**Kick-off: perching quadcopter for glacier work**

A glaciology group wants to leave small instruments on steep ice that nobody can reach safely on foot. It needs a four-rotor drone with legs that lands on the slope, stops its rotors and stays there until it is called back. The group fits and changes its own instruments in the field.

What it has to do:

- Rest with the rotors stopped, and no power spent on holding, on ice slopes up to 55 degrees. The pilot may choose the heading.
- Land at up to 3 m/s square to the ice, wet or dry, without bouncing off. Nobody can tell beforehand whether the ice is wet.
- Carry 0.2 kg of instruments and feed them 22.2 V at up to 10 A through an XT60 socket.
- Weigh 2.65 kg without instruments.
- Fit a 650 mm square, seen from above, with the rotors turning. That is the clear space on the group's launch platform.
- Run at 22.2 V, because the group's chargers are for six-cell lithium packs.
- Hover for 8 minutes with a fifth of the charge left.
- Work around freezing point, in meltwater and spray.
- Let the pilot stop the rotors by radio. If the link is lost, it must come home and land by itself.
- Let a gloved user cut all power and change the battery without tools.

We build three a year. This is a middle-priced research machine: money may go into what keeps it on the ice, but not into tooling. We are a small prototype workshop. We can't cut carbon laminate, and three aircraft a year won't pay for a mould.

Please bring a layout, the landing loads, and a list of what must be proved on real ice before the first field season.

---

## What the ice asks for

I size the landing for 3.1 kg, because my parts list comes to about 2.9 kg and the instruments add 0.2. At 3 m/s that is 3.1 × 3² / 2 = 14 J, plus the fall while the legs fold. Each leg takes about 4 J.

Sprung legs would give that energy back: v²/2g is a bounce of 0.46 m. The legs must therefore absorb it. Afterwards they must hold still without power, and the feet must grip a smooth face. Grasping fingers lose because flat ice offers no edge to close on. Short hard spines need none.

## Rotors inside 650 mm

The motors stand 226 mm from the centre and carry 10 inch propellers. The outermost blade tips then span 2 × (160 + 127) = 574 mm. Twelve inch propellers with the same gap to the canopy would need about 665 mm.

One rotor gives up to 35 N, against 7.6 N in hover. I estimate 0.12 N m of torque in hover, and the motor is rated at 0.35. The speed controllers are reversible, because the rotors must also press the aircraft onto the ice.

Hover draws about 20 A, so 8 minutes with a fifth in reserve needs 3.3 Ah. I choose 4.5 Ah.

## A brake in each hip

A leg is a 100 mm thigh and a 98 mm shin with a fixed 27 degree bend. It swings from 45 degrees below level up toward 8. At touchdown the toe is 101 mm outboard of the hip, so the hip turns at 3 / 0.101 = 30 rad/s. A servo would have to absorb about 8 N m at that speed, or 240 W. A friction brake does it with a small motor that only sets the clamp force.

Each hip has 38 disks of 0.8 mm phenolic laminate, 26 mm across, fixed and moving in turn. With 37 faces, a mean radius of 9.1 mm and friction of 0.30, 96 N gives 37 × 96 × 0.30 × 0.0091 = 9.7 N m. That stops a dry leg after about 23 degrees. With some drag on the toe, the foot load at touchdown is about 116 N, and I design for 120 N. A clamp force of 80 N would be gentler, but at half the friction brake and buffer would then absorb only 3.8 J of a leg's 4.4 J.

An M4 screw pulls a nut against four disc springs. Locking at 120 N needs about 0.05 N m, which is the gear motor's rating; its peak is 0.2. A thrust ball bearing takes the force into the housing, not through the gearbox. The thread is self-locking, so a locked leg uses no current. An encoder counts the springs' travel, so thread friction does not upset the setting.

A polyurethane buffer works over the last 8 degrees before the hard stop. A torsion spring swings a released leg down again.

## Folding on before locking

Locking the legs where the brake stops them would be simplest, but it leaves the aircraft too tall. By my mass sum the centre of gravity lies about 21 mm below the tops of the arms. Drag on the toes can stop the legs as early as 27 degrees, and there the aircraft would tip at about 52 degrees, short of the 55 that it must stand.

So the clamps ease to 10 N, which takes 158 degrees of screw at 50 rpm, or 0.5 s. Meanwhile about 2 N of reverse thrust is enough to keep it from tipping. Nose down, reverse thrust folds the front legs on to 11 degrees and the rear ones to 25, and then they lock. The front toes now stand about 233 mm ahead of the centre, and the tipping angle rises to about 58 degrees. The legs are splayed 9 and 13 degrees beyond their arms to lengthen this base. Across the slope it is shorter, and the aircraft would tip at about 51 degrees, so it lands nose up or nose down.

## Two spines that hold opposite ways

The round toe lands first and skates outward, while both spines trail on light springs. A fixed spine would dig in and block the stroke.

The large spine, 3 mm thick, meets its back stop at a hip angle of 21 degrees. Further folding rolls it into the ice, where it holds a downhill foot. The thin one, 2 mm thick, wedges in when the ice drags it outward, and so holds an uphill foot. It stands 9 mm out of its carrier, and 40 N across its tip gives 460 MPa. Both are turned from 420 stainless, hardened and ground.

## Arms sized by the landing

If a dry leg runs on to its hard stop, the brake's 9.7 N m and the buffer's 8 N m put 17.7 / 0.187 = 95 N on a toe about 300 mm from the centre. The plates let go of the arm at about 60 mm, so the moment there is 95 × 0.24 = 23 N m. The 116 N of touchdown act only about 220 mm out, and bend the arm less. Thrust gives only 35 × 0.166 = 5.8 N m.

A solid phenolic arm of the same outline, at a modulus of 7 GPa, would let the motor rise about 7 mm at full thrust. I use 8 mm 7075 aluminium, pocketed from below, which gives about 2 mm. Bending stress just outside the plates is about 210 MPa. The offset leg adds twist, and I estimate 325 MPa at the foot of the hip's lobe, against a yield of 503. That spot needs a load test.

The deck, lower plate and leg plates are routed from 2 mm phenolic laminate. A pair of leg plates sees about 34 MPa at the leg's root, with 95 N on the toe at the hard stop.

## Printed where the shape is awkward

Canopy, covers, tray, hip housings, leg cores and feet are printed in PA12 from powder. At three aircraft a year this needs no tooling and allows pockets, bosses and drains in one piece. Printed holes vary in size, so those for pins and sleeves are reamed; their distances still stray. A moving disk has one round pin hole and one slot, because no disk would fit two stray pins all round.

Motors, propellers, speed controllers, gear motors, battery, radios and autopilot are bought. The board that drives the four clamps is our own.

## Leads, water and power

The battery lies in a belly tray, which keeps the weight low. Its XT90 plug hangs under the nose as the main switch. That alone would leave the battery monitor live through the balance lead, so a loop of cord is tied to both plugs, and one gloved pull parts them. The cord is about 80 mm long, which lets the plugs reach a charger's separate sockets. Power leads pass the deck in grommets and run under the arm covers. Each clamp motor's lead is tied to a tray post.

Tray and lower plate have drain slots. A gutter under the seam between canopy and rear cover leads water to the sides. The bought power board and autopilot are coated; our clamp board and the encoder boards must be too, which the model doesn't show yet.

The plug is sold as a 90 A type, and its heating is to be tested. The autopilot allows 180 A for one second and then holds 90 A.

## Assembly and service

The disks are stacked and gauged on the bench, then slid up into the housing as one block. Pins, sleeve, leg and clamp drive follow. The arms are bolted between the plates, and the finished hips go under them. Power leads are soldered while the power board lies open, before the autopilot covers it. The covers have arches open below, so they lift off over the leads. The battery slides out at the back after two straps are opened.

Instruments are strapped to a shelf on the tray's left side, next to the XT60 socket. Under the tray they would have only about 18 mm of room if a leg reached its hard stop. On the shelf they stand no lower than the tray's floor, in a space 34 mm wide, 68 mm long and about 60 mm high. At touchdown 0.2 kg presses on it with 0.2 × 4 × 116 / 3.1 = 30 N, which two gussets carry into the tray's wall. It also moves the centre of gravity 3 mm to the left, which the rotors trim out.

## Check against the brief

- **55 degree slope:** to be tested on real ice. By calculation it tips at about 58 degrees nose down, but at about 51 across the slope. At 55 degrees two downhill feet would share 25 N. I estimate that each large spine holds 19 N.
- **3 m/s, dry:** to be tested. By calculation the brakes stop the legs after about 23 degrees, at a friction of 0.30.
- **3 m/s, wet:** to be tested. At a friction of 0.15 the brake absorbs 3.8 J and the buffer 0.6 J, out of 4.4 J a leg. That leaves nothing over, so the friction of wet disks must be measured before the first landing. If it is lower, the clamp force must rise again, and legs and arms must be checked for the greater dry load.
- **No power to hold:** met. The locked clamps hold a wet hip with 37 × 120 × 0.15 × 0.0091 = 6.1 N m; half the weight on one foot asks at most 15 × 0.2 = 3 N m. How long the battery can feed radios and instruments on the ice, and still fly home, has to be worked out.
- **Payload and its supply:** the load is met by calculation, for instruments that fit the shelf's 34 × 68 × 60 mm: 30 N at 21 mm from the wall puts about 4 MPa on the two gussets, and PA12 bears over 40. The supply isn't shown until the power board's fused output is confirmed for 10 A. Two straps hold the instruments, and no tools are needed.
- **Mass of 2.65 kg:** missed, at about 2.9 kg. Even a 3.3 Ah battery would save only about 0.17 kg; can you accept 2.9 kg, and what the hip heaters add to it?
- **650 mm square:** met, 574 mm.
- **22.2 V:** met.
- **8 minutes:** met by calculation with the instruments idle and the hip heaters off, 4.5 × 0.8 / 20 A = 10.8 minutes. Missed if they draw their full 10 A in flight, at 7.2 minutes. The hover current is to be measured, and so is the cold battery's charge, which may fall by a quarter at most. Full draw needs over 30 × 8 / 60 / 0.8 = 5 Ah, and so more weight; may the socket be off in flight instead, by a switch that the autopilot works?
- **Meltwater and frost:** missed where a disk pack freezes; the rest is to be tested. The disk packs are open, and a frozen one must be thawed before the next landing. Nobody can do that on the slope, so each hip needs a small heater, whose power and charge have to be worked out.
- **Radio stop and lost link:** provided in the autopilot, to be tested before each first flight.
- **Power cut and battery change by hand:** no tools are needed; handling in gloves is to be tested. One pull on the cord parts the main plug, which cuts all drives, and the balance plug, which cuts off the battery monitor.
- **Three a year without moulds or carbon:** met.
- **Cost:** not costed; the parts must be priced before release.

To be proved on real ice before the first field season: the spines' hold at 55 degrees, landings at 3 m/s on dry and wet ice, folding on before locking, and release after freezing.

The arms' sideways vibration lies near the hover frequency, so the propellers must be balanced. That doesn't remove the resonance: it must be measured on a built arm, and the arm's walls thickened if it falls in hover.

The model that follows doesn't have the hip heaters or the coating of the clamp and encoder boards yet. They hold up its release, and so do the parts' prices and your two answers.

design.py (build123d, millimetres) builds the pieces and their assembly, and ends with product, the parts list, where each made piece names the folder of its shop programs. Its other words: bodies: what moves as one, the first standing still; joins: how the copies of a body hold; joints: a tree, each at 0 in the pose drawn; stops: copies that meet at the end of a range; couples: gears, screws, belts and cables; springs: their two ends; cables: drawn only; order: each copy with the way it comes from, and how far; show: about six seconds of the product at work; bends: pressed aside as the other moves; digs: goes into the ground; yearly: how many are made in a year; spec: the ratings, loads, sizes and flows of such a product; drives: what moves each axis; tools: tool points with their payload; balances: it walks, flies, swims or balances. Part 1 of 3:

FILE: design.py
"""Ice-perching quadcopter: four reversible rotors, four friction-braked legs, two sprung spines in each foot."""

import math
from bisect import bisect
from functools import cache
from itertools import accumulate

from build123d import *


# The airframe's own frame: z = 0 on top of the arms, the nose toward -y, the left side toward +x.
# Corners: name, direction of the arm, side of the arm that carries the hip, hip angle below level, angle of the propeller, how far the thin spine trails at the end of a landing
CORNERS = [("front left", 315, -1, 11, 58, 27), ("front right", 225, 1, 11, 131, 27), ("rear right", 135, -1, 25, 51, 14), ("rear left", 45, 1, 25, 139, 14)]
M3_CLEAR, M25_CLEAR, M16_CLEAR = 3.4, 2.7, 1.9
M25_MEDIUM = 2.9  # ISO 273 medium, where one printed piece is screwed to another
M3_CLOSE = 3.1  # locates the arms, so that the front propellers keep clear of the canopy
M3_INSERT, M25_INSERT = 4, 3.5  # holes for heat-set inserts
INSERT_L, LONG_INSERT_L = 4, 6
LEAD_IN = 0.4
REAM_STOCK = 0.05  # seats in the nylon are drawn as they are printed, this much under their reamers

MOTOR_R = 226  # from the centre to a rotor
ARM_T, ARM_W, PAD_D = 8, 26, 40  # the underside's edges are chamfered 0.3, and the others broken by tumbling
ARM_ROOT, ARM_FLARE = 16, 182  # where an arm begins, and where it widens to its pad
ARM_LOBE = (99, 105, 140, 166, 30)  # the lobe over the hip: start, two shoulders, end, reach
ARM_BOLT_R, ARM_BOLT_APART = 40, 14
ARM_SKIN, ARM_RIB, ARM_BOSS_D, POCKET_R = 1.2, 2, 7, 3.2  # the pockets open downward and drain
ARM_WALL, ARM_ROOT_WALL, ARM_THINS = 2, 4, (109, 130)  # both walls run straight and thick from the root to the hip's first rib, for the landing's moment, and thin between these stations
PAD_T, PAD_RECESS, EAR_R = 3.5, 35, 4.5  # the ear carries a post of the belly tray
MOTOR_PCD, MOTOR_RELIEF = 19, 9  # standard face of a 3115 motor
PLATE_T = 2
LOWER_Z = -ARM_T - PLATE_T
STACK_PITCH = 30.5  # standard flight stack, M3
DECK_HALF = [(6, -212, 5), (19, -188, 60), (36, -135, 90), (42, -103, 90), (42, -26, 3), (57, -24, 3), (57, 24, 3), (42, 26, 3), (41, 92, 90), (33, 126, 90), (22, 157, 20), (12, 168, 10)]
LOWER_HALF = [(30, -72, 5), (46, -62, 5), (46, 62, 5), (48, 86, 3), (30, 88, 3), (22, 72, 5)]
DRAINS = [(0, -48, 36, 16), (0, 48, 36, 16)]  # x, y, length, width: let meltwater out from between the plates
LARGE_GROMMET, SMALL_GROMMET, GROMMET_FLANGE = (20, 15, 25), (12, 8, 16), 2  # hole, bore, flange: standard for a 2 mm panel
POWER_HOLES, LEAD_HOLES = [(0, -48), (0, 48)], [(-30, -80), (30, -80), (0, -160)]

# Rotors
BELL_D, BELL_TOP, BELL_RIM, SEAT_D = 37, 31, 26, 13
BASE_D, BASE_T, STATOR_D, STATOR_H, TUBE_D = 32, 4.5, 31, 15, 13
SHAFT_D, SHAFT_TOP = 5, 47
ROTOR_BEARING = (5, 11, 5)  # 685
ROTOR_BEARING_Z = (2, 21)
PROP_HUB_D, PROP_HUB_H, PROP_PITCH = 13, 8, 152
BLADE = [(4, 8, 4.5, 0), (16, 14, 4, 0), (30, 23, 3, 1), (46, 28, 2.6, 2), (66, 27, 2.2, 3), (88, 22, 1.7, 2), (108, 16, 1.2, 1), (122, 12, 0.9, 0), (127, 7, 0.6, -1)]  # radius, chord, thickness, sweep
BLADE_STEEPEST = 38

# Arm covers: distance along the arm, half width, height
COVER_ROWS = [(44, 13, 17), (62, 13.5, 19), (78, 13.5, 18), (92, 13.2, 15.4), (108, 13.5, 17), (128, 14, 18.5), (152, 13.6, 18), (172, 13.2, 15.4), (186, 13.3, 16.5), (199, 13.5, 18)]
COVER_WALL, COVER_EDGE, COVER_MITRE = 1.2, 2.5, (42.6, 27.5)
COVER_ARCH, ANTENNA_NOTCH = (66, 25, 8.5), (114, 2, 2.5)  # station, width, height
TIES, TIE_W, TIE_T, TIE_H = (92, 172), 3.6, 1.1, 15
ESC_R, ESC = 163, (40, 19, 8)

# Hips: x outward, y along the axis toward the gear motor, z up
HIP_R, HIP_OFFSET, HIP_DROP = 119, 10, 40
FRONT_SPLAY, REAR_SPLAY = 9, 13  # a leg points this much further fore or aft than its arm
HIP_BOTTOMED, HIP_FOLDED, HIP_EXTENDED = 0, 8, 45  # the landing stroke ends at folded, on the buffer; the hard stop lies beyond it
HOUSING_HALF, HOUSING_BACK, HOUSING_FRONT, CHEEK_R = 20, -18, 25, 18
HOUSING_BROW, HOUSING_WALL, HOUSING_ROOF, HOUSING_SKIN = 20, 3, 32.3, 2
HIP_SCREWS = [(x, y) for x in (-10, 17) for y in (-12, 12)]
DISKS, DISK_T, DISK_D, DISK_BORE = 38, 0.8, 26, 6.35  # faced to size
TAIL_RELIEF = 0.25  # a tail is this much thinner than the pitch, so that thin or worn blades still carry the whole clamp force
PACK_HALF, TAIL_T = DISKS * DISK_T / 2, 2 * DISK_T - TAIL_RELIEF
PACK_PLAY, ROOT_PLAY, DISK_ROOM = 1, 0.3, 13.6  # the pack is gauged to within 0.4, and the cup takes up the rest
FIXED_PINS = [(-3, 27), (10, 27)]
FIXED_TAIL = [(17, 12), (17, 21, 3), (13, 30.5, 3), (-7, 30.5, 3), (-15.5, 20, 5), (-15.5, 10, 8)]
MOVING_PINS = [(30, -7.5), (30, 7.5)]
TAIL_HALF, THICK_TAIL, TAIL_END = 12, 23, 35  # the moving disks' tails in the leg's root
PIN_D, PIN_SEAT, PIN_HOLE = 2.95, 2.9, 3  # ground pins; their seats in the nylon are reamed
ROOT_PIN_D, ROOT_PIN_SEAT, ROOT_PIN_HOLE = 3.95, 3.9, 4  # the pair that carries the leg's moment; their ends are left at full size
# Printed seats stray by up to 0.2 from one another, so no disk fits both of its pins all round. A moving disk has a reamed hole, and a slot that points at it.
# A fixed disk is centred by the sleeve and held by the front pin, in a slot that points at the axis; the rear pin backs it up once the front one bows.
PIN_FLOAT, BACKING_HOLE = 0.3, 3.3  # each way along a slot; round the rear pin
PIN_CHAMFER, KNURL_L = 0.3, 2.5  # one end of each pin is knurled, so that it grips the nylon
TAIL_WINDOWS = ((3, 18, 11, 7), (21.5, 0, 12, 14))  # centre and sizes, in the fixed and in the moving disk
# Each moving disk's lug swings between a finger on the next fixed tail and the buffer. Bottomed, the moving tail's edge lies under that finger, so no hard blow falls on a lug.
STOP_LUG_R, STOP_LUG_ANGLE, DISK_FILLET = 21, 22, 1.6
STOP_FACE, STOP_ROOF = 48, 23.5  # the angle of the finger's face, and the height of the arch over the lugs
STOP_LUG_FROM = STOP_FACE + HIP_EXTENDED
BUFFER, BUFFER_R, BUFFER_HOLE = (3.2, 8, 31), 17.8, 8.2  # hollow polyurethane cord, 85 Shore A, through the fixed tails from cheek to cheek: about 0.6 J and 8 N m when bottomed
# The pivot sleeve's head is pressed into the cheek up to its flange, holds the thrust bearing and pilots the gear motor's mount, which shuts it in.
SLEEVE_D, SLEEVE_BORE, SLEEVE_SEAT, SLEEVE_IN_CUP, SLEEVE_CHAMFER = 6.3, 4.5, 6.4, 4, 0.3
HEAD_D, HEAD_SEAT, HEAD_BOSS, HEAD_SUNK, FLANGE_T = 12.05, 12, 1.5, 0.5, 1  # it stays this far short of the disks
CHEEK_BOSS_D, CHEEK_BOSS_H = 18, 3
CUP_D, CUP_HOLE, CUP_FLANGE, CUP_WEB, CUP_END, CUP_KEY = 14.7, 15, 2.4, 6, 1.2, 5  # the cup's end stands out of the boss, to cage the nut and its disc springs
CHEEK_SLOT = (15.5, 18.5, 58, 50)  # inner and outer radius, start, sweep
NUT_AF, NUT_L, NUT_PLAY = 10, 3, 0.25
CLAMP_D, CLAMP_PITCH, CLAMP_L = 4, 0.7, 72
# The clamps lock with 120 N. Before a landing they are set by the speed square to the ice, wet or dry alike: 24 N for 1 m/s, 48 N for 2 m/s, 96 N for 3 m/s.
# The force is set by the disc springs' travel, counted by the gear motor's encoder from where the pack closes; so thread friction does not enter into it.
# Dry, 96 N brakes with 9.7 N m and stops the leg 13 to 19 degrees short of the buffer; wet, it brakes with 4.9 N m, and the buffer takes the rest.
# When the stroke has ended the clamps ease to 10 N, so that the reverse thrust folds the legs on and rolls the large spines into the ice. Only then do they lock.
CLAMP_TURN, CLAMP_LANDING, CLAMP_EASED = 720, 52, 210  # degrees back from locked: released, at 96 N and at 10 N
BELLEVILLE, BELLEVILLES, BELLEVILLE_H, BELLEVILLE_SET = (5.2, 10, 0.4), 4, 0.7, 0.11  # DIN 2093 B 10, pressed to 120 N
WASHER = (5, 10, 0.5)  # DIN 988
NUT_Y, NUT_TRAVEL = -(PACK_HALF + CUP_WEB + WASHER[2] + BELLEVILLES * (BELLEVILLE_H - BELLEVILLE_SET)), CLAMP_PITCH * CLAMP_TURN / 360
THRUST, THRUST_WASHER_T, THRUST_Y = (4, 9, 4), 1.2, 18  # F4-9M in the sleeve's head: it takes the clamp force off the gearbox
COLLAR_AF, COLLAR_L, COLLAR_PLAY = 7, 2, 0.6  # ISO 4035 M4; it runs this far clear of the printed mount
COLLAR_Y, FLANGE_Y = THRUST_Y + THRUST[2] + COLLAR_L, HOUSING_HALF + HEAD_BOSS
SLEEVE_L, THRUST_SEAT = COLLAR_Y + PACK_HALF + SLEEVE_IN_CUP, THRUST[1] + 0.1
MOUNT_HUB_D, MOUNT_GAP, MOUNT_T, MOUNT_FLOOR, MOUNT_POST_D, MOUNT_PLAY = 15, 6.5, 3.5, 1.5, 6.5, 0.1  # the floor lies under the gearbox only
MOUNT_POSTS, MOUNT_CORNER, MOUNT_RIM = [(-9, 15), (9, 15), (-10, -9.5)], (6, -5), 0.5  # on both sides of the axis, so that the screw's thrust at the release stop does not pry the mount
GEARBOX = (12, 10, 9)  # standard face of an N20 gear motor, two M1.6 at 9
GEARBOX_SCREWS, GEAR_CAN, GEAR_BOSS = 9, 15, 1
TERMINAL_BOARD, TERMINAL_SOCKET = (12, 19, 1.2), (10.5, 6, 3.7)  # the encoder's board; JST ZH socket, six poles, side entry
ENCODER_CAP = (11, 4)  # over the magnet on the motor's tail shaft
TERMINAL_DROP = TERMINAL_BOARD[1] - GEARBOX[0] / 2
TERMINAL_Z = -GEARBOX[2] - GEAR_CAN - GEAR_BOSS
MOUNT_Y = HOUSING_HALF + MOUNT_GAP
GEARBOX_Y = MOUNT_Y + MOUNT_FLOOR
RETURN_WIRE, RETURN_R, RETURN_PITCH, RETURN_COILS = 1.1, 8.6, 1.3, 3
RETURN_ANCHOR_LEG, RETURN_LEG, RETURN_Y, RETURN_PRELOAD = 16, 29, 25.2, 60

# Legs: x along the thigh from the hip, z up
THIGH, SHIN, KNEE_BEND = 100, 98, 27
CORE_W, LEG_PLATE_T = 14, 2
PLATE_START, THIGH_HALF, KNEE_HALF, PLATE_TOE_R = 43, 12.5, 10, 8
ROOT_START, ROOT_BLOCK, ROOT_NECK, ROOT_END = 21, 38, 49, 56
ROOT_HALF_W, ROOT_HALF_H, ROOT_NECK_HALF = 18.5, 14, 10.5
ROOT_SCREW, ROOT_PIN, THIGH_SCREW = (51, 6.5), (51, -6), (91, 0)
SHIN_SCREWS = (3.5, 41)  # from the knee
THIGH_CORE_END, SHIN_CORE_END, CORE_WALL = 94.3, 58, 1.4
THIGH_SLOTS, SLOT_W = [(64, 80, 6.5), (59, 80, 0.5), (64, 80, -5.5)], 1.5
SHIN_SLOTS, SHIN_HOLES, SHIN_HOLE_D = [(47, 57), (61, 64)], (12, 87), 2
FEATHER, BARBS, BARB, FEATHER_W = (26, 35), (26, 30, 34), (4.8, 3.6, 2.3), 1  # a quill and three pairs of barbs: from, to; stations; outer end, run, inner end
SPRING_LUG = (21, 27, 4.5)  # from, to, reach beside the root
KNEE_EYE, KNEE_EYE_R, KNEE_RAMP = (89, -12), 3, 10

# Feet: x along the shin from the toe's centre
TOE_R, FOOT_L, FOOT_POCKET_W, FOOT_CHAMFER = 10, 35, 9.6, 1.5
LARGE_PIVOT, THIN_PIVOT, WINDOW_AT, WINDOW = -4, -22, -18, (6, 8.6)
CARRIER_W, CARRIER_HUB, CARRIER_BORE, CARRIER_PLAY = 9, 4.2, 4.3, 0.3
BUSH_D, BUSH_SEAT = 4, 4.25  # the screws tighten on these bushes, so that the carriers stay free
# The toe lands first and skates outward as the leg folds, and both spines trail on their springs. They hold opposite ways.
# The large one reaches its back stop at a hip angle of 21 degrees; folding on toward the buffer rolls its point up to 3 mm into the ice, where it holds a downhill foot.
# The thin one never runs out of swing; outward drag wedges it in until it meets its front stop, where it holds an uphill foot.
THIN_SWING, LARGE_SWING = 60, 25
# Each on its front stop: diameter, length, depth in the carrier, tip from its pivot (radius, angle below the shin), direction below the shin. The points are in the ice
THIN_SPINE = (2, 21, 12, (28, 49), 35)
LARGE_SPINE = (3, 15, 8, (17, 57), 25)
SPINE_POINT, SPINE_LAND, SPINE_BOND, SPINE_WALL = 15, 0.2, 0.1, 1.6  # half angle, tip diameter, gap for the epoxy, nylon round it
SPINE_WIRE, SPINE_COIL_R, SPINE_PITCH, SPINE_COILS, SPINE_LEG = 0.7, 2.8, 0.85, 4, 6  # one kind of torsion spring round each bush
SPRING_FREE, SPRING_SHUT = 25, 50  # its legs spread by this angle when free, and close to this one on the back stop
THIN_REST, LARGE_REST = SPRING_SHUT - THIN_SWING, SPRING_SHUT - LARGE_SWING
SPINE_SEAT, SPRING_ROOM = SPINE_COIL_R + SPINE_WIRE / 2, 4.8  # from a pivot to the foot's roof and to the carrier's back; between the carrier's ears
THIN_NOSE, THIN_TAIL, LARGE_TAIL = 7.8, 11, 8.6  # how far from their pivots the carriers bear on the foot's roof
THIN_WAIST, THIN_LOBE = (6.2, -6, 4), [(3.5, -17.8, 10), (-4.5, -13.5, 12)]

# Canopy and rear cover: station, half width, height above the deck
SEAM = -23.2  # at the bridge's front edge, so that the canopy lifts off by itself
CANOPY_ROWS = [(-211, 4, 5), (-208, 7.5, 10), (-202, 11, 14), (-188, 18, 21), (-165, 26, 31), (-135, 35, 46), (-105, 40, 56), (-70, 41, 59), (SEAM - 0.2, 41, 51)]
REAR_ROWS = [(SEAM + 0.2, 41, 51), (0, 41, 49), (30, 41, 50), (60, 40, 50), (90, 39, 48), (120, 33, 42), (145, 24, 36), (158, 19, 30), (164, 13, 23), (166, 9, 16)]
SHELL_WALL, SHELL_FULL = 1.3, 2.7
GUTTER_L, GUTTER_DEEP, GUTTER_LIP, GUTTER_PLAY = 3.5, 1.2, 1.2, 0.4  # the rear cover reaches under the canopy's rim and leads water off to the sides
CANOPY_SCREWS = [(s * x, y) for x, y in ((32, -100), (8, -190)) for s in (-1, 1)]
REAR_SCREWS = [(s * x, y) for x, y in ((28, 112), (17, 144)) for s in (-1, 1)]
BOSS_D, BOSS_H = 9, 7
ARM_ARCH, SIDE_ARCH = (41, 22, 11), (96, 18, 18)  # station, width, height
SCOOP = ((9.5, -184, 22), (29, -125, 35), (0.66, -0.36, 0.66), 20)  # tip, end of its upper edge, the way that it faces, width
VENTS, VENT = (99, 113), (3, 7, 35)  # stations; width, height, middle
HELIX_AT, HELIX_TILT, HELIX_D, HELIX_H = (148, 29.5), 20, 24.5, 36

# Antenna bridge
BRIDGE_HALF_L, BRIDGE_WALL = 23, 3
BRIDGE = [(45.5, 2), (45.5, 36, 20), (40, 51, 8), (32, 57, 8)]
BRIDGE_SCREWS = [(x, y) for x in (-51.5, 51.5) for y in (-17, 17)]
BRIDGE_FOOT, BRIDGE_FOOT_T, BRIDGE_BOSS_H = 56, 2.5, 6.5
BRIDGE_WINDOWS = [[(-19, 18), (19, 18), (0, 5)], [(-19, -18), (0, -5), (19, -18)], [(-23, -12), (-6, 0), (-23, 12)], [(23, -12), (23, 12), (6, 0)]]
SMA_X, SHELF_Z, SHELF_T, SHELF_END, SHELF_HALF = 50, 54, 2.5, 56, 8
SMA_D, SMA_HOLE, SMA_AF, SMA_L, SMA_NUT = 6.35, 6.5, 8, 10, 1.7  # SMA bulkhead, 1/4-36
SMA_WASHER = (6.5, 11, 0.5)
SMA_SEAT = SMA_WASHER[2] + SMA_NUT + 0.3  # where an antenna begins, above the panel
SMA_PLUG_H, STALK_H, STALK_CAP = 10, 76, (16, 14)
STALK_GROOVES, STALK_GROOVE = (8, 10.5, 13), (4.2, 0.8)  # in its strain relief: stations; root diameter, width
COAX_ARCH = (8, 4, 5)  # open below, so that cover and bridge lift off the leads: station, width, height

# Belly
POST_AT = (35, 62)
POSTS, POST_D, POST_L, POST_THREAD = [(i * POST_AT[0], j * POST_AT[1]) for i in (-1, 1) for j in (-1, 1)], 6, 50, 10
LEAD_TIE_Z, LEAD_TIE, BUNDLE_D = -24, (2.5, 1), 3  # each gear motor's lead is tied to a post
TRAY_TOP, TRAY_BOTTOM, TRAY_WALL, TRAY_LUG_T = LOWER_Z - POST_L, -84, 1.6, 3
TRAY_HALF = [(20, -119, 4), (29, -96, 8), (29, 66, 4), (22, 72, 4)]
BATTERY, BATTERY_Y = (46, 148, 44), -24
BATTERY_Z, BATTERY_RIB, BATTERY_STEP = TRAY_BOTTOM + TRAY_WALL, 8, 4  # the ribs before and behind it
BATTERY_BAY, BATTERY_RAILS, RAIL_T, RAIL_H = (49.6, 154), (-70, 66), 1.2, 9  # room for a pack that is oversize or swollen
TRAY_LUG, TRAY_GUSSET, TRAY_BEAM = 10, 1.8, 4  # gussets and a beam make a stiff frame of each pair of posts
MONITOR, MONITOR_Y = (30, 40, 9), -99
STRAPS, STRAP_W, STRAP_T = (-82, 22), 16, 1.2
INSTRUMENTS, INSTRUMENTS_AT, INSTRUMENT_STRAPS = (34, 68), (50, 12), (-6, 30)  # room on their shelf, its middle, and the straps' stations
SHELF_AT, CLAMP_SUPPLY = (51, -60), (22, 32, 8)
XT90, XT90_AT, HANGER_X = (40, 21, 10), (12, -116, -33), 16.3
HANGER_T, BRACE_T, PLUG_BOND = 5, 4, 0.15
XT60, XT60_AT = (8, 16, 24), (40, 77)
POD, POD_AT, POD_TILT, POD_WALL = (40, 39, 14), (0, -161, -43), 46, 1.6
POD_STRAP_X, POD_STRAP_T, POD_STRAP_W, POD_STRAP_FOOT, POD_PIVOT = 19, 2.5, 11, (-5, 2), (-140, -14)
BRACKET, BRACKET_SCREWS, BRACKET_T, BRACKET_LUG_T = (-145, -124), [(-8, -133), (8, -133)], 2.5, 5.5
RANGEFINDER, RANGEFINDER_EYE = (24, 26, 9), 9
LEAD_PLUG, LEAD_PLUG_AT = (6, 3, 21), (42, -126.5, -49)  # hangs in the rangefinder's lead
LAMP_R, LAMP_D, LAMP_H, LAMP_HOLE = 184, 14, 5, (187.5, 5)
LEAD_BUSH = (2, 3.3, 5)  # bore, outside, flange: keeps the lamp's lead off the metal
CONTROL_ANTENNA, CONTROL_ANTENNA_X = (1.6, 1.2, 13), 5  # its end is taped to the front right hip

# Boards and radios
BOARD_T, STACK_SPACERS = 1.6, (10, 12)
DAMPER_D, DAMPER_STUD, DAMPER_ENDS = 8, 5, (1, 4)
POWER_BOARD, AUTOPILOT = (42, 50), (40, 44)
CLAMP_BOARD, CLAMP_BOARD_Y, CLAMP_BOARD_HOLES, CLAMP_SPACER = (46, 62), -92, (38, 54), 5
CLAMP_MOTOR_PLUGS, CLAMP_SUPPLY_PLUG, CLAMP_LINK_PLUG = [(19, 4), (-19, 4), (-19, 17), (19, 17)], (8, 27), (-7, 27)
RADIO, RADIO_Y = (36, 30, 12), 78
GNSS, GNSS_Y = (32, 30, 9), 118
RECEIVER, RECEIVER_Y = (14, 12, 4), -144
AVIONICS_SUPPLY, AVIONICS_AT = (12, 34, 17), (-14, 29)

MIN = (Align.CENTER, Align.CENTER, Align.MIN)
MAX = (Align.CENTER, Align.CENTER, Align.MAX)
UPRIGHT = Rot(90, 0, 0)  # stands a flat piece in the plane of its leg
FLIP = Rot(180, 0, 0)


def polar(r, angle):
    return r * math.cos(math.radians(angle)), r * math.sin(math.radians(angle))


def turned(point, angle):
    c, s = polar(1, angle)
    return point[0] * c - point[1] * s, point[0] * s + point[1] * c


def on_shin(along, up=0):
    x, z = turned((along, up), -KNEE_BEND)
    return THIGH + x, z


def on_arm(x, y, splay):
    """A point of the hip's top face, on the arm."""
    u, v = turned((x, y), splay)
    return HIP_R + u, HIP_OFFSET + v


def both_sides(half):
    return [*half, *((-x, *rest) for x, *rest in reversed(half))]


def outline(points):
    """A polygon; a third number rounds that corner."""
    area = sum(a[0] * b[1] - b[0] * a[1] for a, b in zip(points, points[1:] + points[:1]))
    with BuildSketch(mode=Mode.PRIVATE) as shape:
        Polygon(*[p[:2] for p in (points if area > 0 else points[::-1])], align=None)
        for x, y, radius in (p for p in points if len(p) > 2):
            fillet(shape.vertices().sort_by_distance((x, y, 0))[0], radius)
    return shape.sketch


def wedge_of(start, end, reach=60):
    return outline([(0, 0), polar(reach, start), polar(reach, (start + end) / 2), polar(reach, end)])


def side(y):
    """The plane of a hip or leg at y, with x outward and z up; it faces -y."""
    return Plane.XZ.offset(-y)


def lead_ins(faces, holes, d):
    """Chamfers at the mouths of holes that open in the faces at these y of a hip or leg."""
    cone = Solid.make_cone(d / 2 + LEAD_IN, d / 2, LEAD_IN)
    return [Location((x, y, z), (math.copysign(90, y), 0, 0)) * cone for y in faces for x, z in holes]


LEG_SCREWS = [THIGH_SCREW, *(on_shin(s) for s in SHIN_SCREWS), on_shin(SHIN + THIN_PIVOT), on_shin(SHIN + LARGE_PIVOT)]
BUFFER_AT = polar(BUFFER_R, STOP_LUG_FROM + STOP_LUG_ANGLE - HIP_FOLDED + math.degrees(math.asin(BUFFER[1] / 2 / BUFFER_R)))
ARM_BOLTS = [(ARM_BOLT_R, s * ARM_BOLT_APART / 2) for s in (-1, 1)]
ARM_EAR = turned(POST_AT, -CORNERS[3][1])
STACK_R = STACK_PITCH / math.sqrt(2)
STACK_HOLES = [polar(STACK_R, c[1]) for c in CORNERS]
FRAME_BOLTS = [turned(p, c[1]) for c in CORNERS for p in ARM_BOLTS]
CLAMP_BOARD_SCREWS = [(i * CLAMP_BOARD_HOLES[0] / 2, CLAMP_BOARD_Y + j * CLAMP_BOARD_HOLES[1] / 2) for i in (-1, 1) for j in (-1, 1)]
MOTOR_HOLES = [polar(MOTOR_PCD / 2, 45 + 90 * k) for k in range(4)]


# ---------------------------------------------------------------- frame


def arm_outline(splay):
    half = ARM_W / 2
    start, first, second, end, reach = ARM_LOBE
    tangent = math.degrees(math.atan2(half, ARM_FLARE - MOTOR_R) - math.acos(PAD_D / 2 / math.hypot(MOTOR_R - ARM_FLARE, half)))
    x, y = polar(PAD_D / 2, tangent)
    with BuildSketch(mode=Mode.PRIVATE) as shape:
        add(outline([(ARM_ROOT, -half / 2, 4), (ARM_ROOT + half / 2, -half, 4), (ARM_FLARE, -half, 60), (MOTOR_R + x, -y), (MOTOR_R + x, y), (ARM_FLARE, half, 30),
                     (end, half, 20), (second, reach + 2, 10), (first, reach - 3, 6), (start, half, 4), (ARM_ROOT + half / 2, half, 4), (ARM_ROOT, half / 2, 4)]))
        with Locations((MOTOR_R, 0)):
            Circle(PAD_D / 2)
    return shape.sketch


def arm_pockets(splay):
    """All that lies between the walls, the bosses and the ribs, with the corners that the cutter leaves."""
    inner, (thick, thin) = ARM_W / 2 - ARM_ROOT_WALL, ARM_THINS
    with BuildSketch(mode=Mode.PRIVATE) as room:
        add(arm_outline(splay))
        offset(amount=-ARM_WALL)
        add(outline([(0, -inner), (thick, -inner), (thin, ARM_WALL - ARM_W / 2), (thin, -ARM_W), (0, -ARM_W)]), mode=Mode.SUBTRACT)
        add(outline([(0, inner), (thick, inner), (ARM_LOBE[1] + 1, ARM_W), (0, ARM_W)]), mode=Mode.SUBTRACT)
        with Locations((STACK_R, 0), *ARM_BOLTS, *(on_arm(*p, splay) for p in HIP_SCREWS)):
            Circle(ARM_BOSS_D / 2, mode=Mode.SUBTRACT)
        for x in (ARM_BOLT_R, ARM_EAR[0]):
            with Locations((x, 0)):
                Rectangle(ARM_RIB, PAD_D, mode=Mode.SUBTRACT)
        with Locations(*(on_arm(x, 0, splay) for x, y in HIP_SCREWS if y > 0)):
            Rectangle(ARM_RIB, 2 * PAD_D, rotation=splay, mode=Mode.SUBTRACT)
        with Locations((LAMP_R + 2, 0)):  # a land for the lamp and its lead
            Rectangle(LAMP_D - 5, PAD_D, mode=Mode.SUBTRACT)
        with Locations((MOTOR_R, 0)):
            Circle(PAD_D / 2, mode=Mode.SUBTRACT)
    pockets = []
    for face in room.faces():
        if face.area > 100:
            with BuildSketch(mode=Mode.PRIVATE) as pocket:
                add(face)
                offset(amount=-POCKET_R)
                offset(amount=POCKET_R)
            pockets.append(pocket.sketch)
    return pockets


def make_arm(splay, hand):
    x, y = ARM_EAR
    with BuildPart() as arm:
        with BuildSketch(Plane.XY.offset(-ARM_T)):
            add(arm_outline(splay))
            add(outline([(x - 5 * EAR_R, ARM_W / 2 - 1), (x + 5 * EAR_R, ARM_W / 2 - 1), (x + 5 * EAR_R, ARM_W / 2), (x + 2 * EAR_R, ARM_W / 2, 4), (x + 0.7 * EAR_R, y + EAR_R, 4),
                         (x - 0.7 * EAR_R, y + EAR_R, 4), (x - 2 * EAR_R, ARM_W / 2, 4), (x - 5 * EAR_R, ARM_W / 2)]))
            with Locations((MOTOR_R, 0)):
                Circle(MOTOR_RELIEF / 2, mode=Mode.SUBTRACT)  # clears the motor's shaft
                with Locations(*MOTOR_HOLES):
                    Circle(M3_CLEAR / 2, mode=Mode.SUBTRACT)
            with Locations((STACK_R, 0), *ARM_BOLTS):
                Circle(M3_CLOSE / 2, mode=Mode.SUBTRACT)
            with Locations(ARM_EAR, *(on_arm(*p, splay) for p in HIP_SCREWS)):
                Circle(M3_CLEAR / 2, mode=Mode.SUBTRACT)
            with Locations(LAMP_HOLE):  # the lamp's lead
                Circle(M3_CLEAR / 2, mode=Mode.SUBTRACT)
        extrude(amount=ARM_T)
        with BuildSketch(Plane.XY.offset(-ARM_T)):
            add(arm_pockets(splay))
        extrude(amount=ARM_T - ARM_SKIN, mode=Mode.SUBTRACT)
        with Locations((MOTOR_R, 0, -PAD_T)):
            Cylinder(PAD_RECESS / 2, ARM_T, align=MAX, mode=Mode.SUBTRACT)
        if hand < 0:
            mirror(about=Plane.XZ, mode=Mode.REPLACE)
    return arm.part


def make_front_arm():
    return make_arm(FRONT_SPLAY, 1)


def make_mirrored_front_arm():
    return make_arm(FRONT_SPLAY, -1)


def make_rear_arm():
    return make_arm(REAR_SPLAY, 1)


def make_mirrored_rear_arm():
    return make_arm(REAR_SPLAY, -1)


def make_deck():
    with BuildPart() as deck:
        with BuildSketch():
            add(outline(both_sides(DECK_HALF)))
            with Locations(*STACK_HOLES, *FRAME_BOLTS):
                Circle(M3_CLOSE / 2, mode=Mode.SUBTRACT)
            with Locations(*CANOPY_SCREWS, *REAR_SCREWS, *BRIDGE_SCREWS, *BRACKET_SCREWS, *CLAMP_BOARD_SCREWS, *POSTS):
                Circle(M3_CLEAR / 2, mode=Mode.SUBTRACT)
            for holes, grommet in ((POWER_HOLES, LARGE_GROMMET), (LEAD_HOLES, SMALL_GROMMET)):
                with Locations(*holes):
                    Circle(grommet[0] / 2, mode=Mode.SUBTRACT)
        extrude(amount=PLATE_T)
    return deck.part


def make_lower_plate():
    with BuildPart() as plate:
        with BuildSketch():
            add(outline(both_sides(LOWER_HALF)))
            with Locations(*STACK_HOLES, *FRAME_BOLTS):
                Circle(M3_CLOSE / 2, mode=Mode.SUBTRACT)
            with Locations(*POSTS):
                Circle(M3_CLEAR / 2, mode=Mode.SUBTRACT)
            for x, y, length, width in DRAINS:
                with Locations((x, y)):
                    SlotOverall(length, width, mode=Mode.SUBTRACT)
            with Locations(XT60_AT):  # seat of the payload's XT60 socket
                RectangleRounded(XT60[0] + 0.2, XT60[1] + 0.2, 2, mode=Mode.SUBTRACT)
        extrude(amount=PLATE_T)
    return plate.part


def arch(half, top, bottom, edge):
    return outline([(-half, bottom), (half, bottom), (half, top, edge), (-half, top, edge)])


def make_arm_cover(hand=1):
    end = COVER_ROWS[-1][0]
    with BuildPart() as cover:
        loft([Plane.YZ.offset(r) * arch(half, high, 0, COVER_EDGE) for r, half, high in COVER_ROWS])
        loft([Plane.YZ.offset(min(r, end - COVER_WALL)) * arch(half - COVER_WALL - 0.4, high - COVER_WALL - 0.4, -1, COVER_EDGE - 1) for r, half, high in COVER_ROWS], mode=Mode.SUBTRACT)
        for r in TIES:  # flat seats for the cable ties
            with BuildSketch(Plane.YZ.offset(r)):
                Rectangle(2 * ARM_W, 4 * TIE_H)
                add(arch(ARM_W / 2, TIE_H, -1, COVER_EDGE), mode=Mode.SUBTRACT)
            extrude(amount=TIE_W / 2 + 0.3, both=True, mode=Mode.SUBTRACT)
        extrude(Plane.YZ.offset(end) * arch(5, 6, -1, 2), amount=4, both=True, mode=Mode.SUBTRACT)  # the motor's leads
        station, width, height = COVER_ARCH
        with BuildSketch(side(0)):  # the avionics supply's leads and their plugs
            with Locations((station, 0)):
                Ellipse(width / 2, height)
        extrude(amount=ARM_W, mode=Mode.SUBTRACT)
        with Locations((ANTENNA_NOTCH[0], ARM_W / 2, 0)):
            Box(ANTENNA_NOTCH[1], 4 * COVER_WALL, ANTENNA_NOTCH[2], align=MIN, mode=Mode.SUBTRACT)
        for distance, angle in zip(COVER_MITRE, (-45, 45)):  # mitred against the canopy and the bridge
            split(bisect_by=Plane((*polar(distance, angle), 0), z_dir=(*polar(1, angle), 0)))
        if hand < 0:
            mirror(about=Plane.XZ, mode=Mode.REPLACE)
    return cover.part


def make_arm_cover_mirrored():
    return make_arm_cover(-1)


# ---------------------------------------------------------------- canopy, rear cover, bridge


def hoop(y, half, high, base):
    """The shell's section at station y: a full-shouldered arch that stands on the deck."""
    turns = [k * math.pi / 400 for k in range(401)]
    fine = [Vector(half * math.copysign(abs(math.cos(t)) ** (2 / SHELL_FULL), math.cos(t)), y, base + high * (math.sin(t) ** (2 / SHELL_FULL) if 0 < k < 400 else 0)) for k, t in enumerate(turns)]
    run = [0, *accumulate((b - a).length for a, b in zip(fine, fine[1:]))]
    spots = [(bisect(run, s := run[-1] * k / 12) - 1, s) for k in range(1, 12)]
    points = [fine[0], *(fine[i] + (fine[i + 1] - fine[i]) * ((s - run[i]) / (run[i + 1] - run[i])) for i, s in spots), fine[-1]]
    ways = [Vector(0, 0, way * run[-1] / 12) for way in (1, -1)]
    return Face(Wire([Edge.make_spline(points, ways, parameters=list(range(13)), scale=False), Edge.make_line(fine[-1], fine[0])]))


def even(rows, count=22):
    """Rows at even steps, on curves that pass through the given ones and never overshoot them."""
    steps = [math.hypot(b[0] - a[0], max(abs(b[1] - a[1]), abs(b[2] - a[2]))) for a, b in zip(rows, rows[1:])]
    rates = [[(v - u) / h for u, v in zip(a, b)] for a, b, h in zip(rows, rows[1:], steps)]
    slopes = [rates[0], *([2 * p * q / (p + q) if p * q > 0 else 0 for p, q in zip(a, b)] for a, b in zip(rates, rates[1:])), rates[-1]]
    out = []
    for i in range(count):
        s, k = i * sum(steps) / (count - 1), 0
        while k < len(steps) - 1 and s > steps[k]:
            s, k = s - steps[k], k + 1
        t, h = s / steps[k], steps[k]
        out.append([(1 + 2 * t) * (1 - t) ** 2 * a + t * (1 - t) ** 2 * h * p + t * t * (3 - 2 * t) * b + t * t * (t - 1) * h * q for a, b, p, q in zip(rows[k], rows[k + 1], slopes[k], slopes[k + 1])])
    return out


def hull(rows, wall=0.0):
    """The smooth body through the rows; with a wall, the room inside it, open below and at the wide end."""
    if wall:
        near = [(rows[max(k - 1, 0)], rows[min(k + 1, len(rows) - 1)]) for k in range(len(rows))]
        rows = [(r[0], *(r[i] - wall * math.hypot(1, (b[i] - a[i]) / (b[0] - a[0])) + (i - 1) for i in (1, 2))) for r, (a, b) in zip(rows, near)]
        rows = rows[1:] if rows[0][1] < rows[-1][1] else rows[:-1]
        rows = [(SEAM - math.copysign(1, sum(r[0] for r in rows)) if abs(y - SEAM) < 1 else y, half, high) for y, half, high in rows]
    return Solid.make_loft([hoop(*row, PLATE_T - bool(wall)).outer_wire() for row in even(rows)])


def scoop(sunk=0.0):
    """The long hollow on each cheek of the nose."""
    tip, end, facing, width = (Vector(v) if isinstance(v, tuple) else v for v in SCOOP)
    along = (end - tip).normalized()
    normal = (facing - along * facing.dot(along)).normalized()
    length = (end - tip).length
    shape = outline([(-12 - sunk, sunk), (-12 - sunk, -width - sunk), (length + 8 + sunk, -width - sunk), (length + 8 + sunk, sunk, 8 + sunk)])
    cutter = Solid.extrude((Plane(tip - normal * sunk, along, normal) * shape).face(), normal * 30)
    return cutter, cutter.mirror(Plane.YZ)


def shell_bosses(rows, places):
    with BuildPart(mode=Mode.PRIVATE) as bosses:
        with BuildSketch(Plane.XY.offset(PLATE_T)):
            for x, y in places:
                with Locations((x + math.copysign(BOSS_D / 2, x), y)):
                    SlotOverall(2 * BOSS_D, BOSS_D)
        extrude(amount=BOSS_H)
        add(hull(rows, SHELL_WALL / 2), mode=Mode.INTERSECT)
    return bosses.part


def side_arch(station, width, height):
    return Plane.YZ * Pos(station, 0) * arch(width / 2, PLATE_T + height, 0, min(width / 2, height) - 0.5)


def make_canopy():
    with BuildPart() as canopy:
        add(hull(CANOPY_ROWS).cut(*scoop()))
        add(hull(CANOPY_ROWS, SHELL_WALL).cut(*scoop(SHELL_WALL)), mode=Mode.SUBTRACT)
        add(shell_bosses(CANOPY_ROWS, CANOPY_SCREWS))
        with Locations(*((x, y, PLATE_T) for x, y in CANOPY_SCREWS)):
            Cylinder(M3_INSERT / 2, BOSS_H, align=MIN, mode=Mode.SUBTRACT)
        extrude(side_arch(-ARM_ARCH[0], *ARM_ARCH[1:]), amount=60, both=True, mode=Mode.SUBTRACT)  # leads to the front arms
    return canopy.part


def gutter():
    """A channel under the seam, from one side of the deck over the crown to the other."""
    start, half, high = REAR_ROWS[0]

    def band(inset, near, far):
        return Solid.extrude(hoop(near, half - inset, high - inset, PLATE_T), (0, far - near, 0))

    lip, floor, front = SHELL_WALL + GUTTER_PLAY, SHELL_WALL + GUTTER_PLAY + GUTTER_DEEP, SEAM - GUTTER_L
    with BuildPart(mode=Mode.PRIVATE) as channel:
        add([band(SHELL_WALL / 2, start + 0.5, start + 0.5 + GUTTER_LIP), band(floor, front, start + 1), band(lip, front, front + GUTTER_LIP)])
        add(band(floor + GUTTER_LIP, front - 1, start + 5), mode=Mode.SUBTRACT)
    return channel.part


HELIX = Pos(0, *HELIX_AT) * Rot(-HELIX_TILT, 0, 0)


def make_rear_cover():
    with BuildPart() as cover:
        add(hull(REAR_ROWS))
        add(hull(REAR_ROWS, SHELL_WALL), mode=Mode.SUBTRACT)
        add(gutter())
        add(shell_bosses(REAR_ROWS, REAR_SCREWS))
        with Locations(*((x, y, PLATE_T) for x, y in REAR_SCREWS)):
            Cylinder(M3_INSERT / 2, BOSS_H, align=MIN, mode=Mode.SUBTRACT)
        for opening in (ARM_ARCH, SIDE_ARCH, COAX_ARCH):
            extrude(side_arch(*opening), amount=60, both=True, mode=Mode.SUBTRACT)
        with BuildSketch(Plane.YZ):
            with Locations(*((y, VENT[2]) for y in VENTS)):
                SlotOverall(VENT[1], VENT[0], rotation=110)
        extrude(amount=60, both=True, mode=Mode.SUBTRACT)
        with Locations(HELIX * Pos(0, 0, -SHELF_T)):  # well for the helix antenna
            add(Solid.make_cylinder(HELIX_D / 2 + 2, 15) & hull(REAR_ROWS, SHELL_WALL / 2).moved((HELIX * Pos(0, 0, -SHELF_T)).inverse()))
        with Locations(HELIX):
            Cylinder(HELIX_D / 2 + 0.4, 24, align=MIN, mode=Mode.SUBTRACT)
            Cylinder(SMA_HOLE / 2, 10, mode=Mode.SUBTRACT)
    return cover.part


def make_antenna_bridge():
    leg = BRIDGE[0][0]
    inside = [(leg - BRIDGE_WALL, 0), (leg - BRIDGE_WALL, 35.5, 17), (37.5, 49, 5), (31, BRIDGE[-1][1] - BRIDGE_WALL, 5)]
    with BuildPart() as bridge:
        with BuildSketch(Plane.XZ):
            add(outline(both_sides(BRIDGE)))
            with Locations(*((s * (leg + BRIDGE_FOOT - 1) / 2, PLATE_T + BRIDGE_FOOT_T / 2) for s in (-1, 1))):
                Rectangle(BRIDGE_FOOT - leg + 1, BRIDGE_FOOT_T)
        extrude(amount=BRIDGE_HALF_L, both=True)
        for s in (-1, 1):  # a shelf on two gussets for each antenna
            with Locations((s * (SHELF_END + 34) / 2, 0, SHELF_Z)):
                Box(SHELF_END - 34, 2 * SHELF_HALF, SHELF_T, align=MAX)
            gusset = outline([(s * 38, SHELF_Z - 1), (s * (leg - 1), 38), (s * leg, 38), (s * SHELF_END, SHELF_Z - SHELF_T), (s * SHELF_END, SHELF_Z - 1)])
            for y in (SHELF_HALF, 2 - SHELF_HALF):
                extrude(side(y) * gusset, amount=2, dir=(0, -1, 0))
        extrude(Plane.XZ * outline(both_sides(inside)), amount=BRIDGE_HALF_L, both=True, mode=Mode.SUBTRACT)
        with BuildSketch(Plane.XY.offset(BRIDGE[-1][1])):  # cross bracing
            for window in BRIDGE_WINDOWS:
                add(outline([(*p, 0.6) for p in window]))
        extrude(amount=-2 * BRIDGE_WALL, mode=Mode.SUBTRACT)
        with Locations(*((x, y, PLATE_T) for x, y in BRIDGE_SCREWS)):  # screwed from below, clear of the avionics supply
            Cylinder(M3_INSERT, BRIDGE_BOSS_H, align=MIN)
            Cylinder(M3_INSERT / 2, INSERT_L + 1.2, align=MIN, mode=Mode.SUBTRACT)
        with Locations((-SMA_X, 0, SHELF_Z), (SMA_X, 0, SHELF_Z)):
            Cylinder(SMA_HOLE / 2, SHELF_T, align=MAX, mode=Mode.SUBTRACT)
        extrude(side_arch(*COAX_ARCH), amount=60, both=True, mode=Mode.SUBTRACT)
    return bridge.part

# ---------------------------------------------------------------- belly


def make_belly_tray():
    with BuildPart() as tray:
        with BuildSketch(Plane.XY.offset(TRAY_BOTTOM)) as plan:
            add(outline(both_sides(TRAY_HALF)))
        extrude(amount=TRAY_TOP - TRAY_BOTTOM)
        chamfer(tray.edges().group_by(Axis.Z)[0], 1.5)
        with BuildSketch(Plane.XY.offset(TRAY_TOP)):  # lugs under the four posts
            for x, y in POSTS:
                with Locations((x - math.copysign(3, x), y)):
                    RectangleRounded(16, TRAY_LUG, 1)
                with Locations((x, y)):
                    Circle(M3_CLEAR / 2, mode=Mode.SUBTRACT)
        extrude(amount=-TRAY_LUG_T)
        wall, toe = TRAY_HALF[1][0] - 1, SHELF_AT[0] - CLAMP_SUPPLY[0] / 2 - 0.5
        keel, reach = BATTERY_Z - TRAY_BEAM, POST_AT[0] + 4
        edge = INSTRUMENTS_AT[0] + INSTRUMENTS[0] / 2 + 5
        for y in (-POST_AT[1], POST_AT[1]):
            with BuildSketch(*(side(y + s * (TRAY_LUG - TRAY_GUSSET) / 2) for s in (-1, 1))):
                add(outline(both_sides([(wall + 3, keel), (reach, TRAY_TOP - TRAY_LUG_T), (reach, TRAY_TOP)])))
            extrude(amount=TRAY_GUSSET / 2, both=True)
            with Locations((0, y, keel)):
                Box(2 * (wall + 3), TRAY_LUG, TRAY_BEAM, align=MIN)
        with BuildSketch(Plane.XY.offset(TRAY_BOTTOM)):  # shelves for the clamp supply and for the instruments
            with Locations((0, SHELF_AT[1])):
                Rectangle(SHELF_AT[0] + 6, CLAMP_SUPPLY[1] - 8, align=(Align.MIN, Align.CENTER))
            with Locations((0, INSTRUMENTS_AT[1])):
                Rectangle(edge, INSTRUMENTS[1] + 4, align=(Align.MIN, Align.CENTER))
            with Locations(*POSTS, *BRIDGE_SCREWS):  # lets a driver through
                Circle(3, mode=Mode.SUBTRACT)
        extrude(amount=TRAY_WALL)
        with BuildSketch(*(side(SHELF_AT[1] + s * (CLAMP_SUPPLY[1] / 2 - 5)) for s in (-1, 1))):  # two gussets for the shelf
            add(outline([(wall, BATTERY_Z - 1), (toe, BATTERY_Z - 1), (toe, BATTERY_Z + 3), (wall, BATTERY_Z + 12)]))
        extrude(amount=1, both=True)
        with BuildSketch(*(side(INSTRUMENTS_AT[1] + s * (INSTRUMENTS[1] / 2 + 1)) for s in (-1, 1))):  # and two at the ends of the instruments' shelf
            add(outline([(wall, BATTERY_Z - 1), (edge - 1, BATTERY_Z - 1), (edge - 1, BATTERY_Z + 2), (wall, BATTERY_Z + 14)]))
        extrude(amount=1, both=True)
        with BuildSketch(Plane.XY.offset(BATTERY_Z)):
            add(plan.sketch_local)
            offset(amount=-TRAY_WALL)
        extrude(amount=TRAY_TOP - BATTERY_Z, mode=Mode.SUBTRACT)
        for s, height in ((-1, BATTERY_RIB), (1, BATTERY_STEP)):  # ribs that locate the battery and rails that guide it
            with Locations((0, BATTERY_Y + s * (BATTERY_BAY[1] / 2 + 1), BATTERY_Z)):
                Box(30, 2, height, align=MIN)
            with Locations((s * (BATTERY_BAY[0] + RAIL_T) / 2, sum(BATTERY_RAILS) / 2, BATTERY_Z)):
                Box(RAIL_T, BATTERY_RAILS[1] - BATTERY_RAILS[0], RAIL_H, align=MIN)
        with Locations((0, TRAY_HALF[-1][1], BATTERY_Z + BATTERY_STEP)):  # the battery slides in and out at the back
            Box(BATTERY_BAY[0], 16, BATTERY[2], align=MIN, mode=Mode.SUBTRACT)
        with BuildSketch(Plane.XY.offset(TRAY_BOTTOM)):
            with Locations(*((s * (BATTERY[0] + STRAP_T) / 2, y) for s in (-1, 1) for y in STRAPS),
                           *((INSTRUMENTS_AT[0] + s * (INSTRUMENTS[0] + STRAP_T) / 2, y) for s in (-1, 1) for y in INSTRUMENT_STRAPS)):
                Rectangle(STRAP_T + 1, STRAP_W + 1.5)
            with Locations((0, -48), (0, -22), (0, 4), (0, 44)):  # meltwater drains
                SlotOverall(28, 10)
        extrude(amount=TRAY_WALL, mode=Mode.SUBTRACT)
    return tray.part


POD_PLACE = Pos(*POD_AT) * Rot(-POD_TILT, 0, 0)  # the pod looks along its own -z


def make_sensor_pod():
    w, l, h = POD
    foot, pivot = Vector(POD_STRAP_FOOT), Vector(turned((POD_PIVOT[0] - POD_AT[1], POD_PIVOT[1] - POD_AT[2]), POD_TILT))
    slant = math.degrees(math.atan2(pivot.Y - foot.Y, pivot.X - foot.X))
    with BuildPart() as pod:
        Box(w, l, h)
        chamfer(pod.edges().filter_by(Axis.Z), 2)
        fillet(pod.edges().group_by(Axis.Z)[0], 1.2)
        with Locations((0, 0, POD_WALL - h / 2)):
            Box(RANGEFINDER[0] + 1, l - 2 * POD_WALL, h, align=MIN, mode=Mode.SUBTRACT)
        with BuildSketch(Plane.XY.offset(-h / 2)):  # window for the beam
            with Locations((0, RANGEFINDER_EYE)):
                SlotOverall(18, 8)
        extrude(amount=POD_WALL, mode=Mode.SUBTRACT)
        with BuildSketch(Plane.XZ.offset(l / 2)):  # vent in the brow
            SlotOverall(18, 1.6)
        extrude(amount=-POD_WALL, mode=Mode.SUBTRACT)
        with BuildSketch(Plane.YZ.offset(POD_STRAP_X), Plane.YZ.offset(-POD_STRAP_X - POD_STRAP_T)):  # two slotted straps
            with Locations((foot + pivot) / 2):
                SlotCenterToCenter((pivot - foot).length, POD_STRAP_W, rotation=slant)
            with Locations(foot + (pivot - foot) * 0.6):
                SlotCenterToCenter((pivot - foot).length / 3, 3, rotation=slant, mode=Mode.SUBTRACT)
            with Locations(pivot):
                Circle(M3_CLEAR / 2, mode=Mode.SUBTRACT)
        extrude(amount=POD_STRAP_T)
    return pod.part


def make_pod_bracket():
    (front, back), (_, y, z) = BRACKET, XT90_AT
    with BuildPart() as bracket:
        with BuildSketch(Plane.YZ.offset(POD_STRAP_X - BRACKET_LUG_T)):  # two lugs for the pod's straps
            with Locations(POD_PIVOT):
                Circle(POD_PIVOT[0] - front)
                Rectangle(2 * (POD_PIVOT[0] - front), -POD_PIVOT[1], align=(Align.CENTER, Align.MIN))
                Circle(M3_INSERT / 2, mode=Mode.SUBTRACT)
        extrude(amount=BRACKET_LUG_T)
        mirror(about=Plane.YZ)
        with Locations((0, (front + back) / 2, 0)):
            Box(2 * POD_STRAP_X, back - front, BRACKET_T, align=MAX)
        with BuildSketch(Plane.YZ.offset(HANGER_X)):  # hanger for the aircraft's half of the XT90
            with Locations((y, z)):
                RectangleRounded(XT90[1] + 4, XT90[2] + 4, 3)
            add(outline([(back - 6, -1), (back, -1), (y + 2, z), (y - 12, z)]))
            with Locations((y, z)):
                RectangleRounded(XT90[1] + 2 * PLUG_BOND, XT90[2] + 2 * PLUG_BOND, 2, mode=Mode.SUBTRACT)
        extrude(amount=HANGER_T / 2, both=True)
        with BuildSketch(side(back - 0.5)):  # a brace takes the pull on the plug
            foot = z + XT90[2] / 2 + 1
            add(outline([(-4, -1), (1.5, -1), (HANGER_X, foot + 4), (HANGER_X, foot), (HANGER_X - 2, foot)]))
        extrude(amount=BRACE_T)
        with Locations(*BRACKET_SCREWS):
            Cylinder(M3_CLEAR / 2, BRACKET_T, align=MAX, mode=Mode.SUBTRACT)
    return bracket.part


# ---------------------------------------------------------------- hip


def make_hip_housing():
    back, front = HOUSING_BACK + HOUSING_SKIN, HOUSING_FRONT - HOUSING_WALL
    with BuildSketch() as cheek:
        add(outline([(HOUSING_BACK, 0), (0, 0), (14, 9), (HOUSING_FRONT, HOUSING_BROW, 2), (HOUSING_FRONT, HIP_DROP), (HOUSING_BACK, HIP_DROP)]))
        Circle(CHEEK_R)
    room = outline([(-40, -40), (-40, 0), (back, 0), (back, HOUSING_ROOF), (front, HOUSING_ROOF), (front, HOUSING_BROW), (40, HOUSING_BROW), (40, -40)])  # open below: the pack slides up as one block
    inner, outer, start, sweep = CHEEK_SLOT
    with BuildPart() as housing:
        extrude(Plane.XZ * cheek.sketch, amount=HOUSING_HALF, both=True)
        extrude(side(PACK_HALF) * room, amount=2 * PACK_HALF + PACK_PLAY, dir=(0, -1, 0), mode=Mode.SUBTRACT)
        with BuildSketch(side(-PACK_HALF)):  # recess and keyway for the thrust cup
            Circle(DISK_D / 2 + 0.3)
            Rectangle(CUP_KEY + 0.5, outer - 0.5, align=(Align.CENTER, Align.MIN))
        extrude(amount=CUP_FLANGE + PACK_PLAY, mode=Mode.SUBTRACT)
        with BuildSketch(side(-HOUSING_HALF)):  # the boss that guides the cup
            Circle(CHEEK_BOSS_D / 2)
        extrude(amount=CHEEK_BOSS_H)
        with BuildSketch(side(-PACK_HALF)):
            Circle((CUP_HOLE - REAM_STOCK) / 2)
            SlotArc(Edge.make_circle((inner + outer) / 2, start_angle=start, end_angle=start + sweep), outer - inner)
        extrude(amount=HOUSING_HALF, mode=Mode.SUBTRACT)
        with BuildSketch(side(FLANGE_Y)):  # the boss under the sleeve's flange
            Circle(MOUNT_HUB_D / 2)
        extrude(amount=HEAD_BOSS)
        with BuildSketch(side(FLANGE_Y)):
            Circle((HEAD_SEAT - REAM_STOCK) / 2)
            with Locations(*MOUNT_POSTS):
                Circle(M25_INSERT / 2)
        extrude(amount=FLANGE_Y - PACK_HALF, mode=Mode.SUBTRACT)
        with BuildSketch(Plane.XZ):
            with Locations(*FIXED_PINS):
                Circle((PIN_SEAT - REAM_STOCK) / 2)
        extrude(amount=HOUSING_HALF, both=True, mode=Mode.SUBTRACT)
        with BuildSketch(Plane.XY.offset(HOUSING_ROOF)):  # the roof is hollow between its inserts
            with Locations((-DISK_ROOM, 0)):
                Rectangle(DISK_ROOM + front, 2 * PACK_HALF, align=(Align.MIN, Align.CENTER))
            with Locations(*HIP_SCREWS):
                Rectangle(2.5 * M3_INSERT, 2.25 * M3_INSERT, mode=Mode.SUBTRACT)
        extrude(amount=HIP_DROP - HOUSING_ROOF - HOUSING_SKIN, mode=Mode.SUBTRACT)
        add(lead_ins([HOUSING_HALF], FIXED_PINS, PIN_SEAT - REAM_STOCK) + lead_ins([FLANGE_Y], [(0, 0)], HEAD_SEAT - REAM_STOCK), mode=Mode.SUBTRACT)
        with Locations(*((x, y, HIP_DROP) for x, y in HIP_SCREWS)):
            Cylinder(M3_INSERT / 2, HIP_DROP - HOUSING_ROOF, align=MAX, mode=Mode.SUBTRACT)
    return housing.part


def make_fixed_disk():
    r, far = DISK_D / 2, 2 * DISK_D
    finger = (TAIL_HALF / math.tan(math.radians(STOP_FACE)), TAIL_HALF)
    rear_pin, front_pin = FIXED_PINS
    with BuildPart() as disk:
        with BuildSketch() as blade:
            Circle(r)
            add(outline([polar(r, -18), *FIXED_TAIL, polar(r, 194)]))
        extrude(amount=DISK_T)
        with BuildSketch():  # the thick part of the tail, with the finger that stops the leg both ways
            add(blade.sketch_local)
            add(outline([finger, (far, TAIL_HALF), (far, far), (-far, far), (-far, STOP_ROOF), (r / 2, STOP_ROOF, 8), (*polar(STOP_ROOF, STOP_FACE), DISK_FILLET)]), mode=Mode.INTERSECT)
        extrude(amount=DISK_T - TAIL_T)
        with BuildSketch():
            Circle(DISK_BORE / 2)
            with Locations(front_pin):
                SlotCenterToCenter(2 * PIN_FLOAT, PIN_HOLE, rotation=math.degrees(math.atan2(front_pin[1], front_pin[0])))
            with Locations(rear_pin):
                Circle(BACKING_HOLE / 2)
            with Locations(BUFFER_AT):
                Circle(BUFFER_HOLE / 2)
            with Locations(TAIL_WINDOWS[0][:2]):
                RectangleRounded(*TAIL_WINDOWS[0][2:], 3)
        extrude(amount=DISK_T, both=True, mode=Mode.SUBTRACT)
    return disk.part


def make_moving_disk():
    tail_end = [(TAIL_END, -TAIL_HALF, 2), (TAIL_END, TAIL_HALF, 2)]
    lower_pin, upper_pin = MOVING_PINS
    with BuildPart() as disk:
        with BuildSketch() as blade:
            Circle(STOP_LUG_R)
            add(wedge_of(STOP_LUG_FROM, STOP_LUG_FROM + STOP_LUG_ANGLE), mode=Mode.INTERSECT)
            Circle(DISK_D / 2)
            add(outline([(0, -TAIL_HALF), *tail_end, (0, TAIL_HALF)]))
            fillet([v for v in blade.vertices() if math.isclose(math.hypot(v.X, v.Y), DISK_D / 2)], DISK_FILLET)
        extrude(amount=DISK_T)
        with BuildSketch():  # the thick part of the tail
            add(outline([(THICK_TAIL, -TAIL_HALF), *tail_end, (THICK_TAIL, TAIL_HALF)]))
        extrude(amount=TAIL_T)
        with BuildSketch():
            Circle(DISK_BORE / 2)
            with Locations(lower_pin):
                Circle(ROOT_PIN_HOLE / 2)
            with Locations(upper_pin):  # its flanks carry the leg's moment
                SlotCenterToCenter(2 * PIN_FLOAT, ROOT_PIN_HOLE, rotation=90)
            with Locations(TAIL_WINDOWS[1][:2]):
                RectangleRounded(*TAIL_WINDOWS[1][2:], 4)
        extrude(amount=TAIL_T, mode=Mode.SUBTRACT)
    return disk.part


def make_hip_buffer():
    return make_ring(*BUFFER)


def sleeve_stations():
    """From the head's outer end: the flange's two faces, the head's inner end, and the floor under the thrust bearing."""
    return COLLAR_Y - FLANGE_Y - FLANGE_T, COLLAR_Y - FLANGE_Y, COLLAR_Y - PACK_HALF - HEAD_SUNK, COLLAR_Y - THRUST_Y


def make_pivot_sleeve():
    pilot, flange, head, floor = sleeve_stations()
    with BuildPart() as sleeve:
        Cylinder(HEAD_D / 2, head, align=MIN)
        chamfer(sleeve.edges().filter_by(GeomType.CIRCLE), SLEEVE_CHAMFER)
        Cylinder(SLEEVE_D / 2, SLEEVE_L, align=MIN)
        chamfer(sleeve.edges().group_by(Axis.Z)[-1], SLEEVE_CHAMFER)
        with Locations((0, 0, pilot)):
            Cylinder(MOUNT_HUB_D / 2, flange - pilot, align=MIN)
        Cylinder(SLEEVE_BORE / 2, SLEEVE_L, align=MIN, mode=Mode.SUBTRACT)
        Cylinder(THRUST_SEAT / 2, floor, align=MIN, mode=Mode.SUBTRACT)
        Cone(THRUST_SEAT / 2 + SLEEVE_CHAMFER, THRUST_SEAT / 2, SLEEVE_CHAMFER, align=MIN, mode=Mode.SUBTRACT)
    return sleeve.part


def make_pin(length, d=PIN_D):
    with BuildPart() as pin:
        Cylinder(d / 2, length, align=MIN)
        chamfer(pin.edges().filter_by(GeomType.CIRCLE), PIN_CHAMFER)
    return pin.part


def make_housing_pin():
    return make_pin(2 * HOUSING_HALF)


def make_root_pin():
    return make_pin(2 * ROOT_HALF_W, ROOT_PIN_D)


def make_plate_pin():
    return make_pin(2 * ROOT_NECK_HALF)
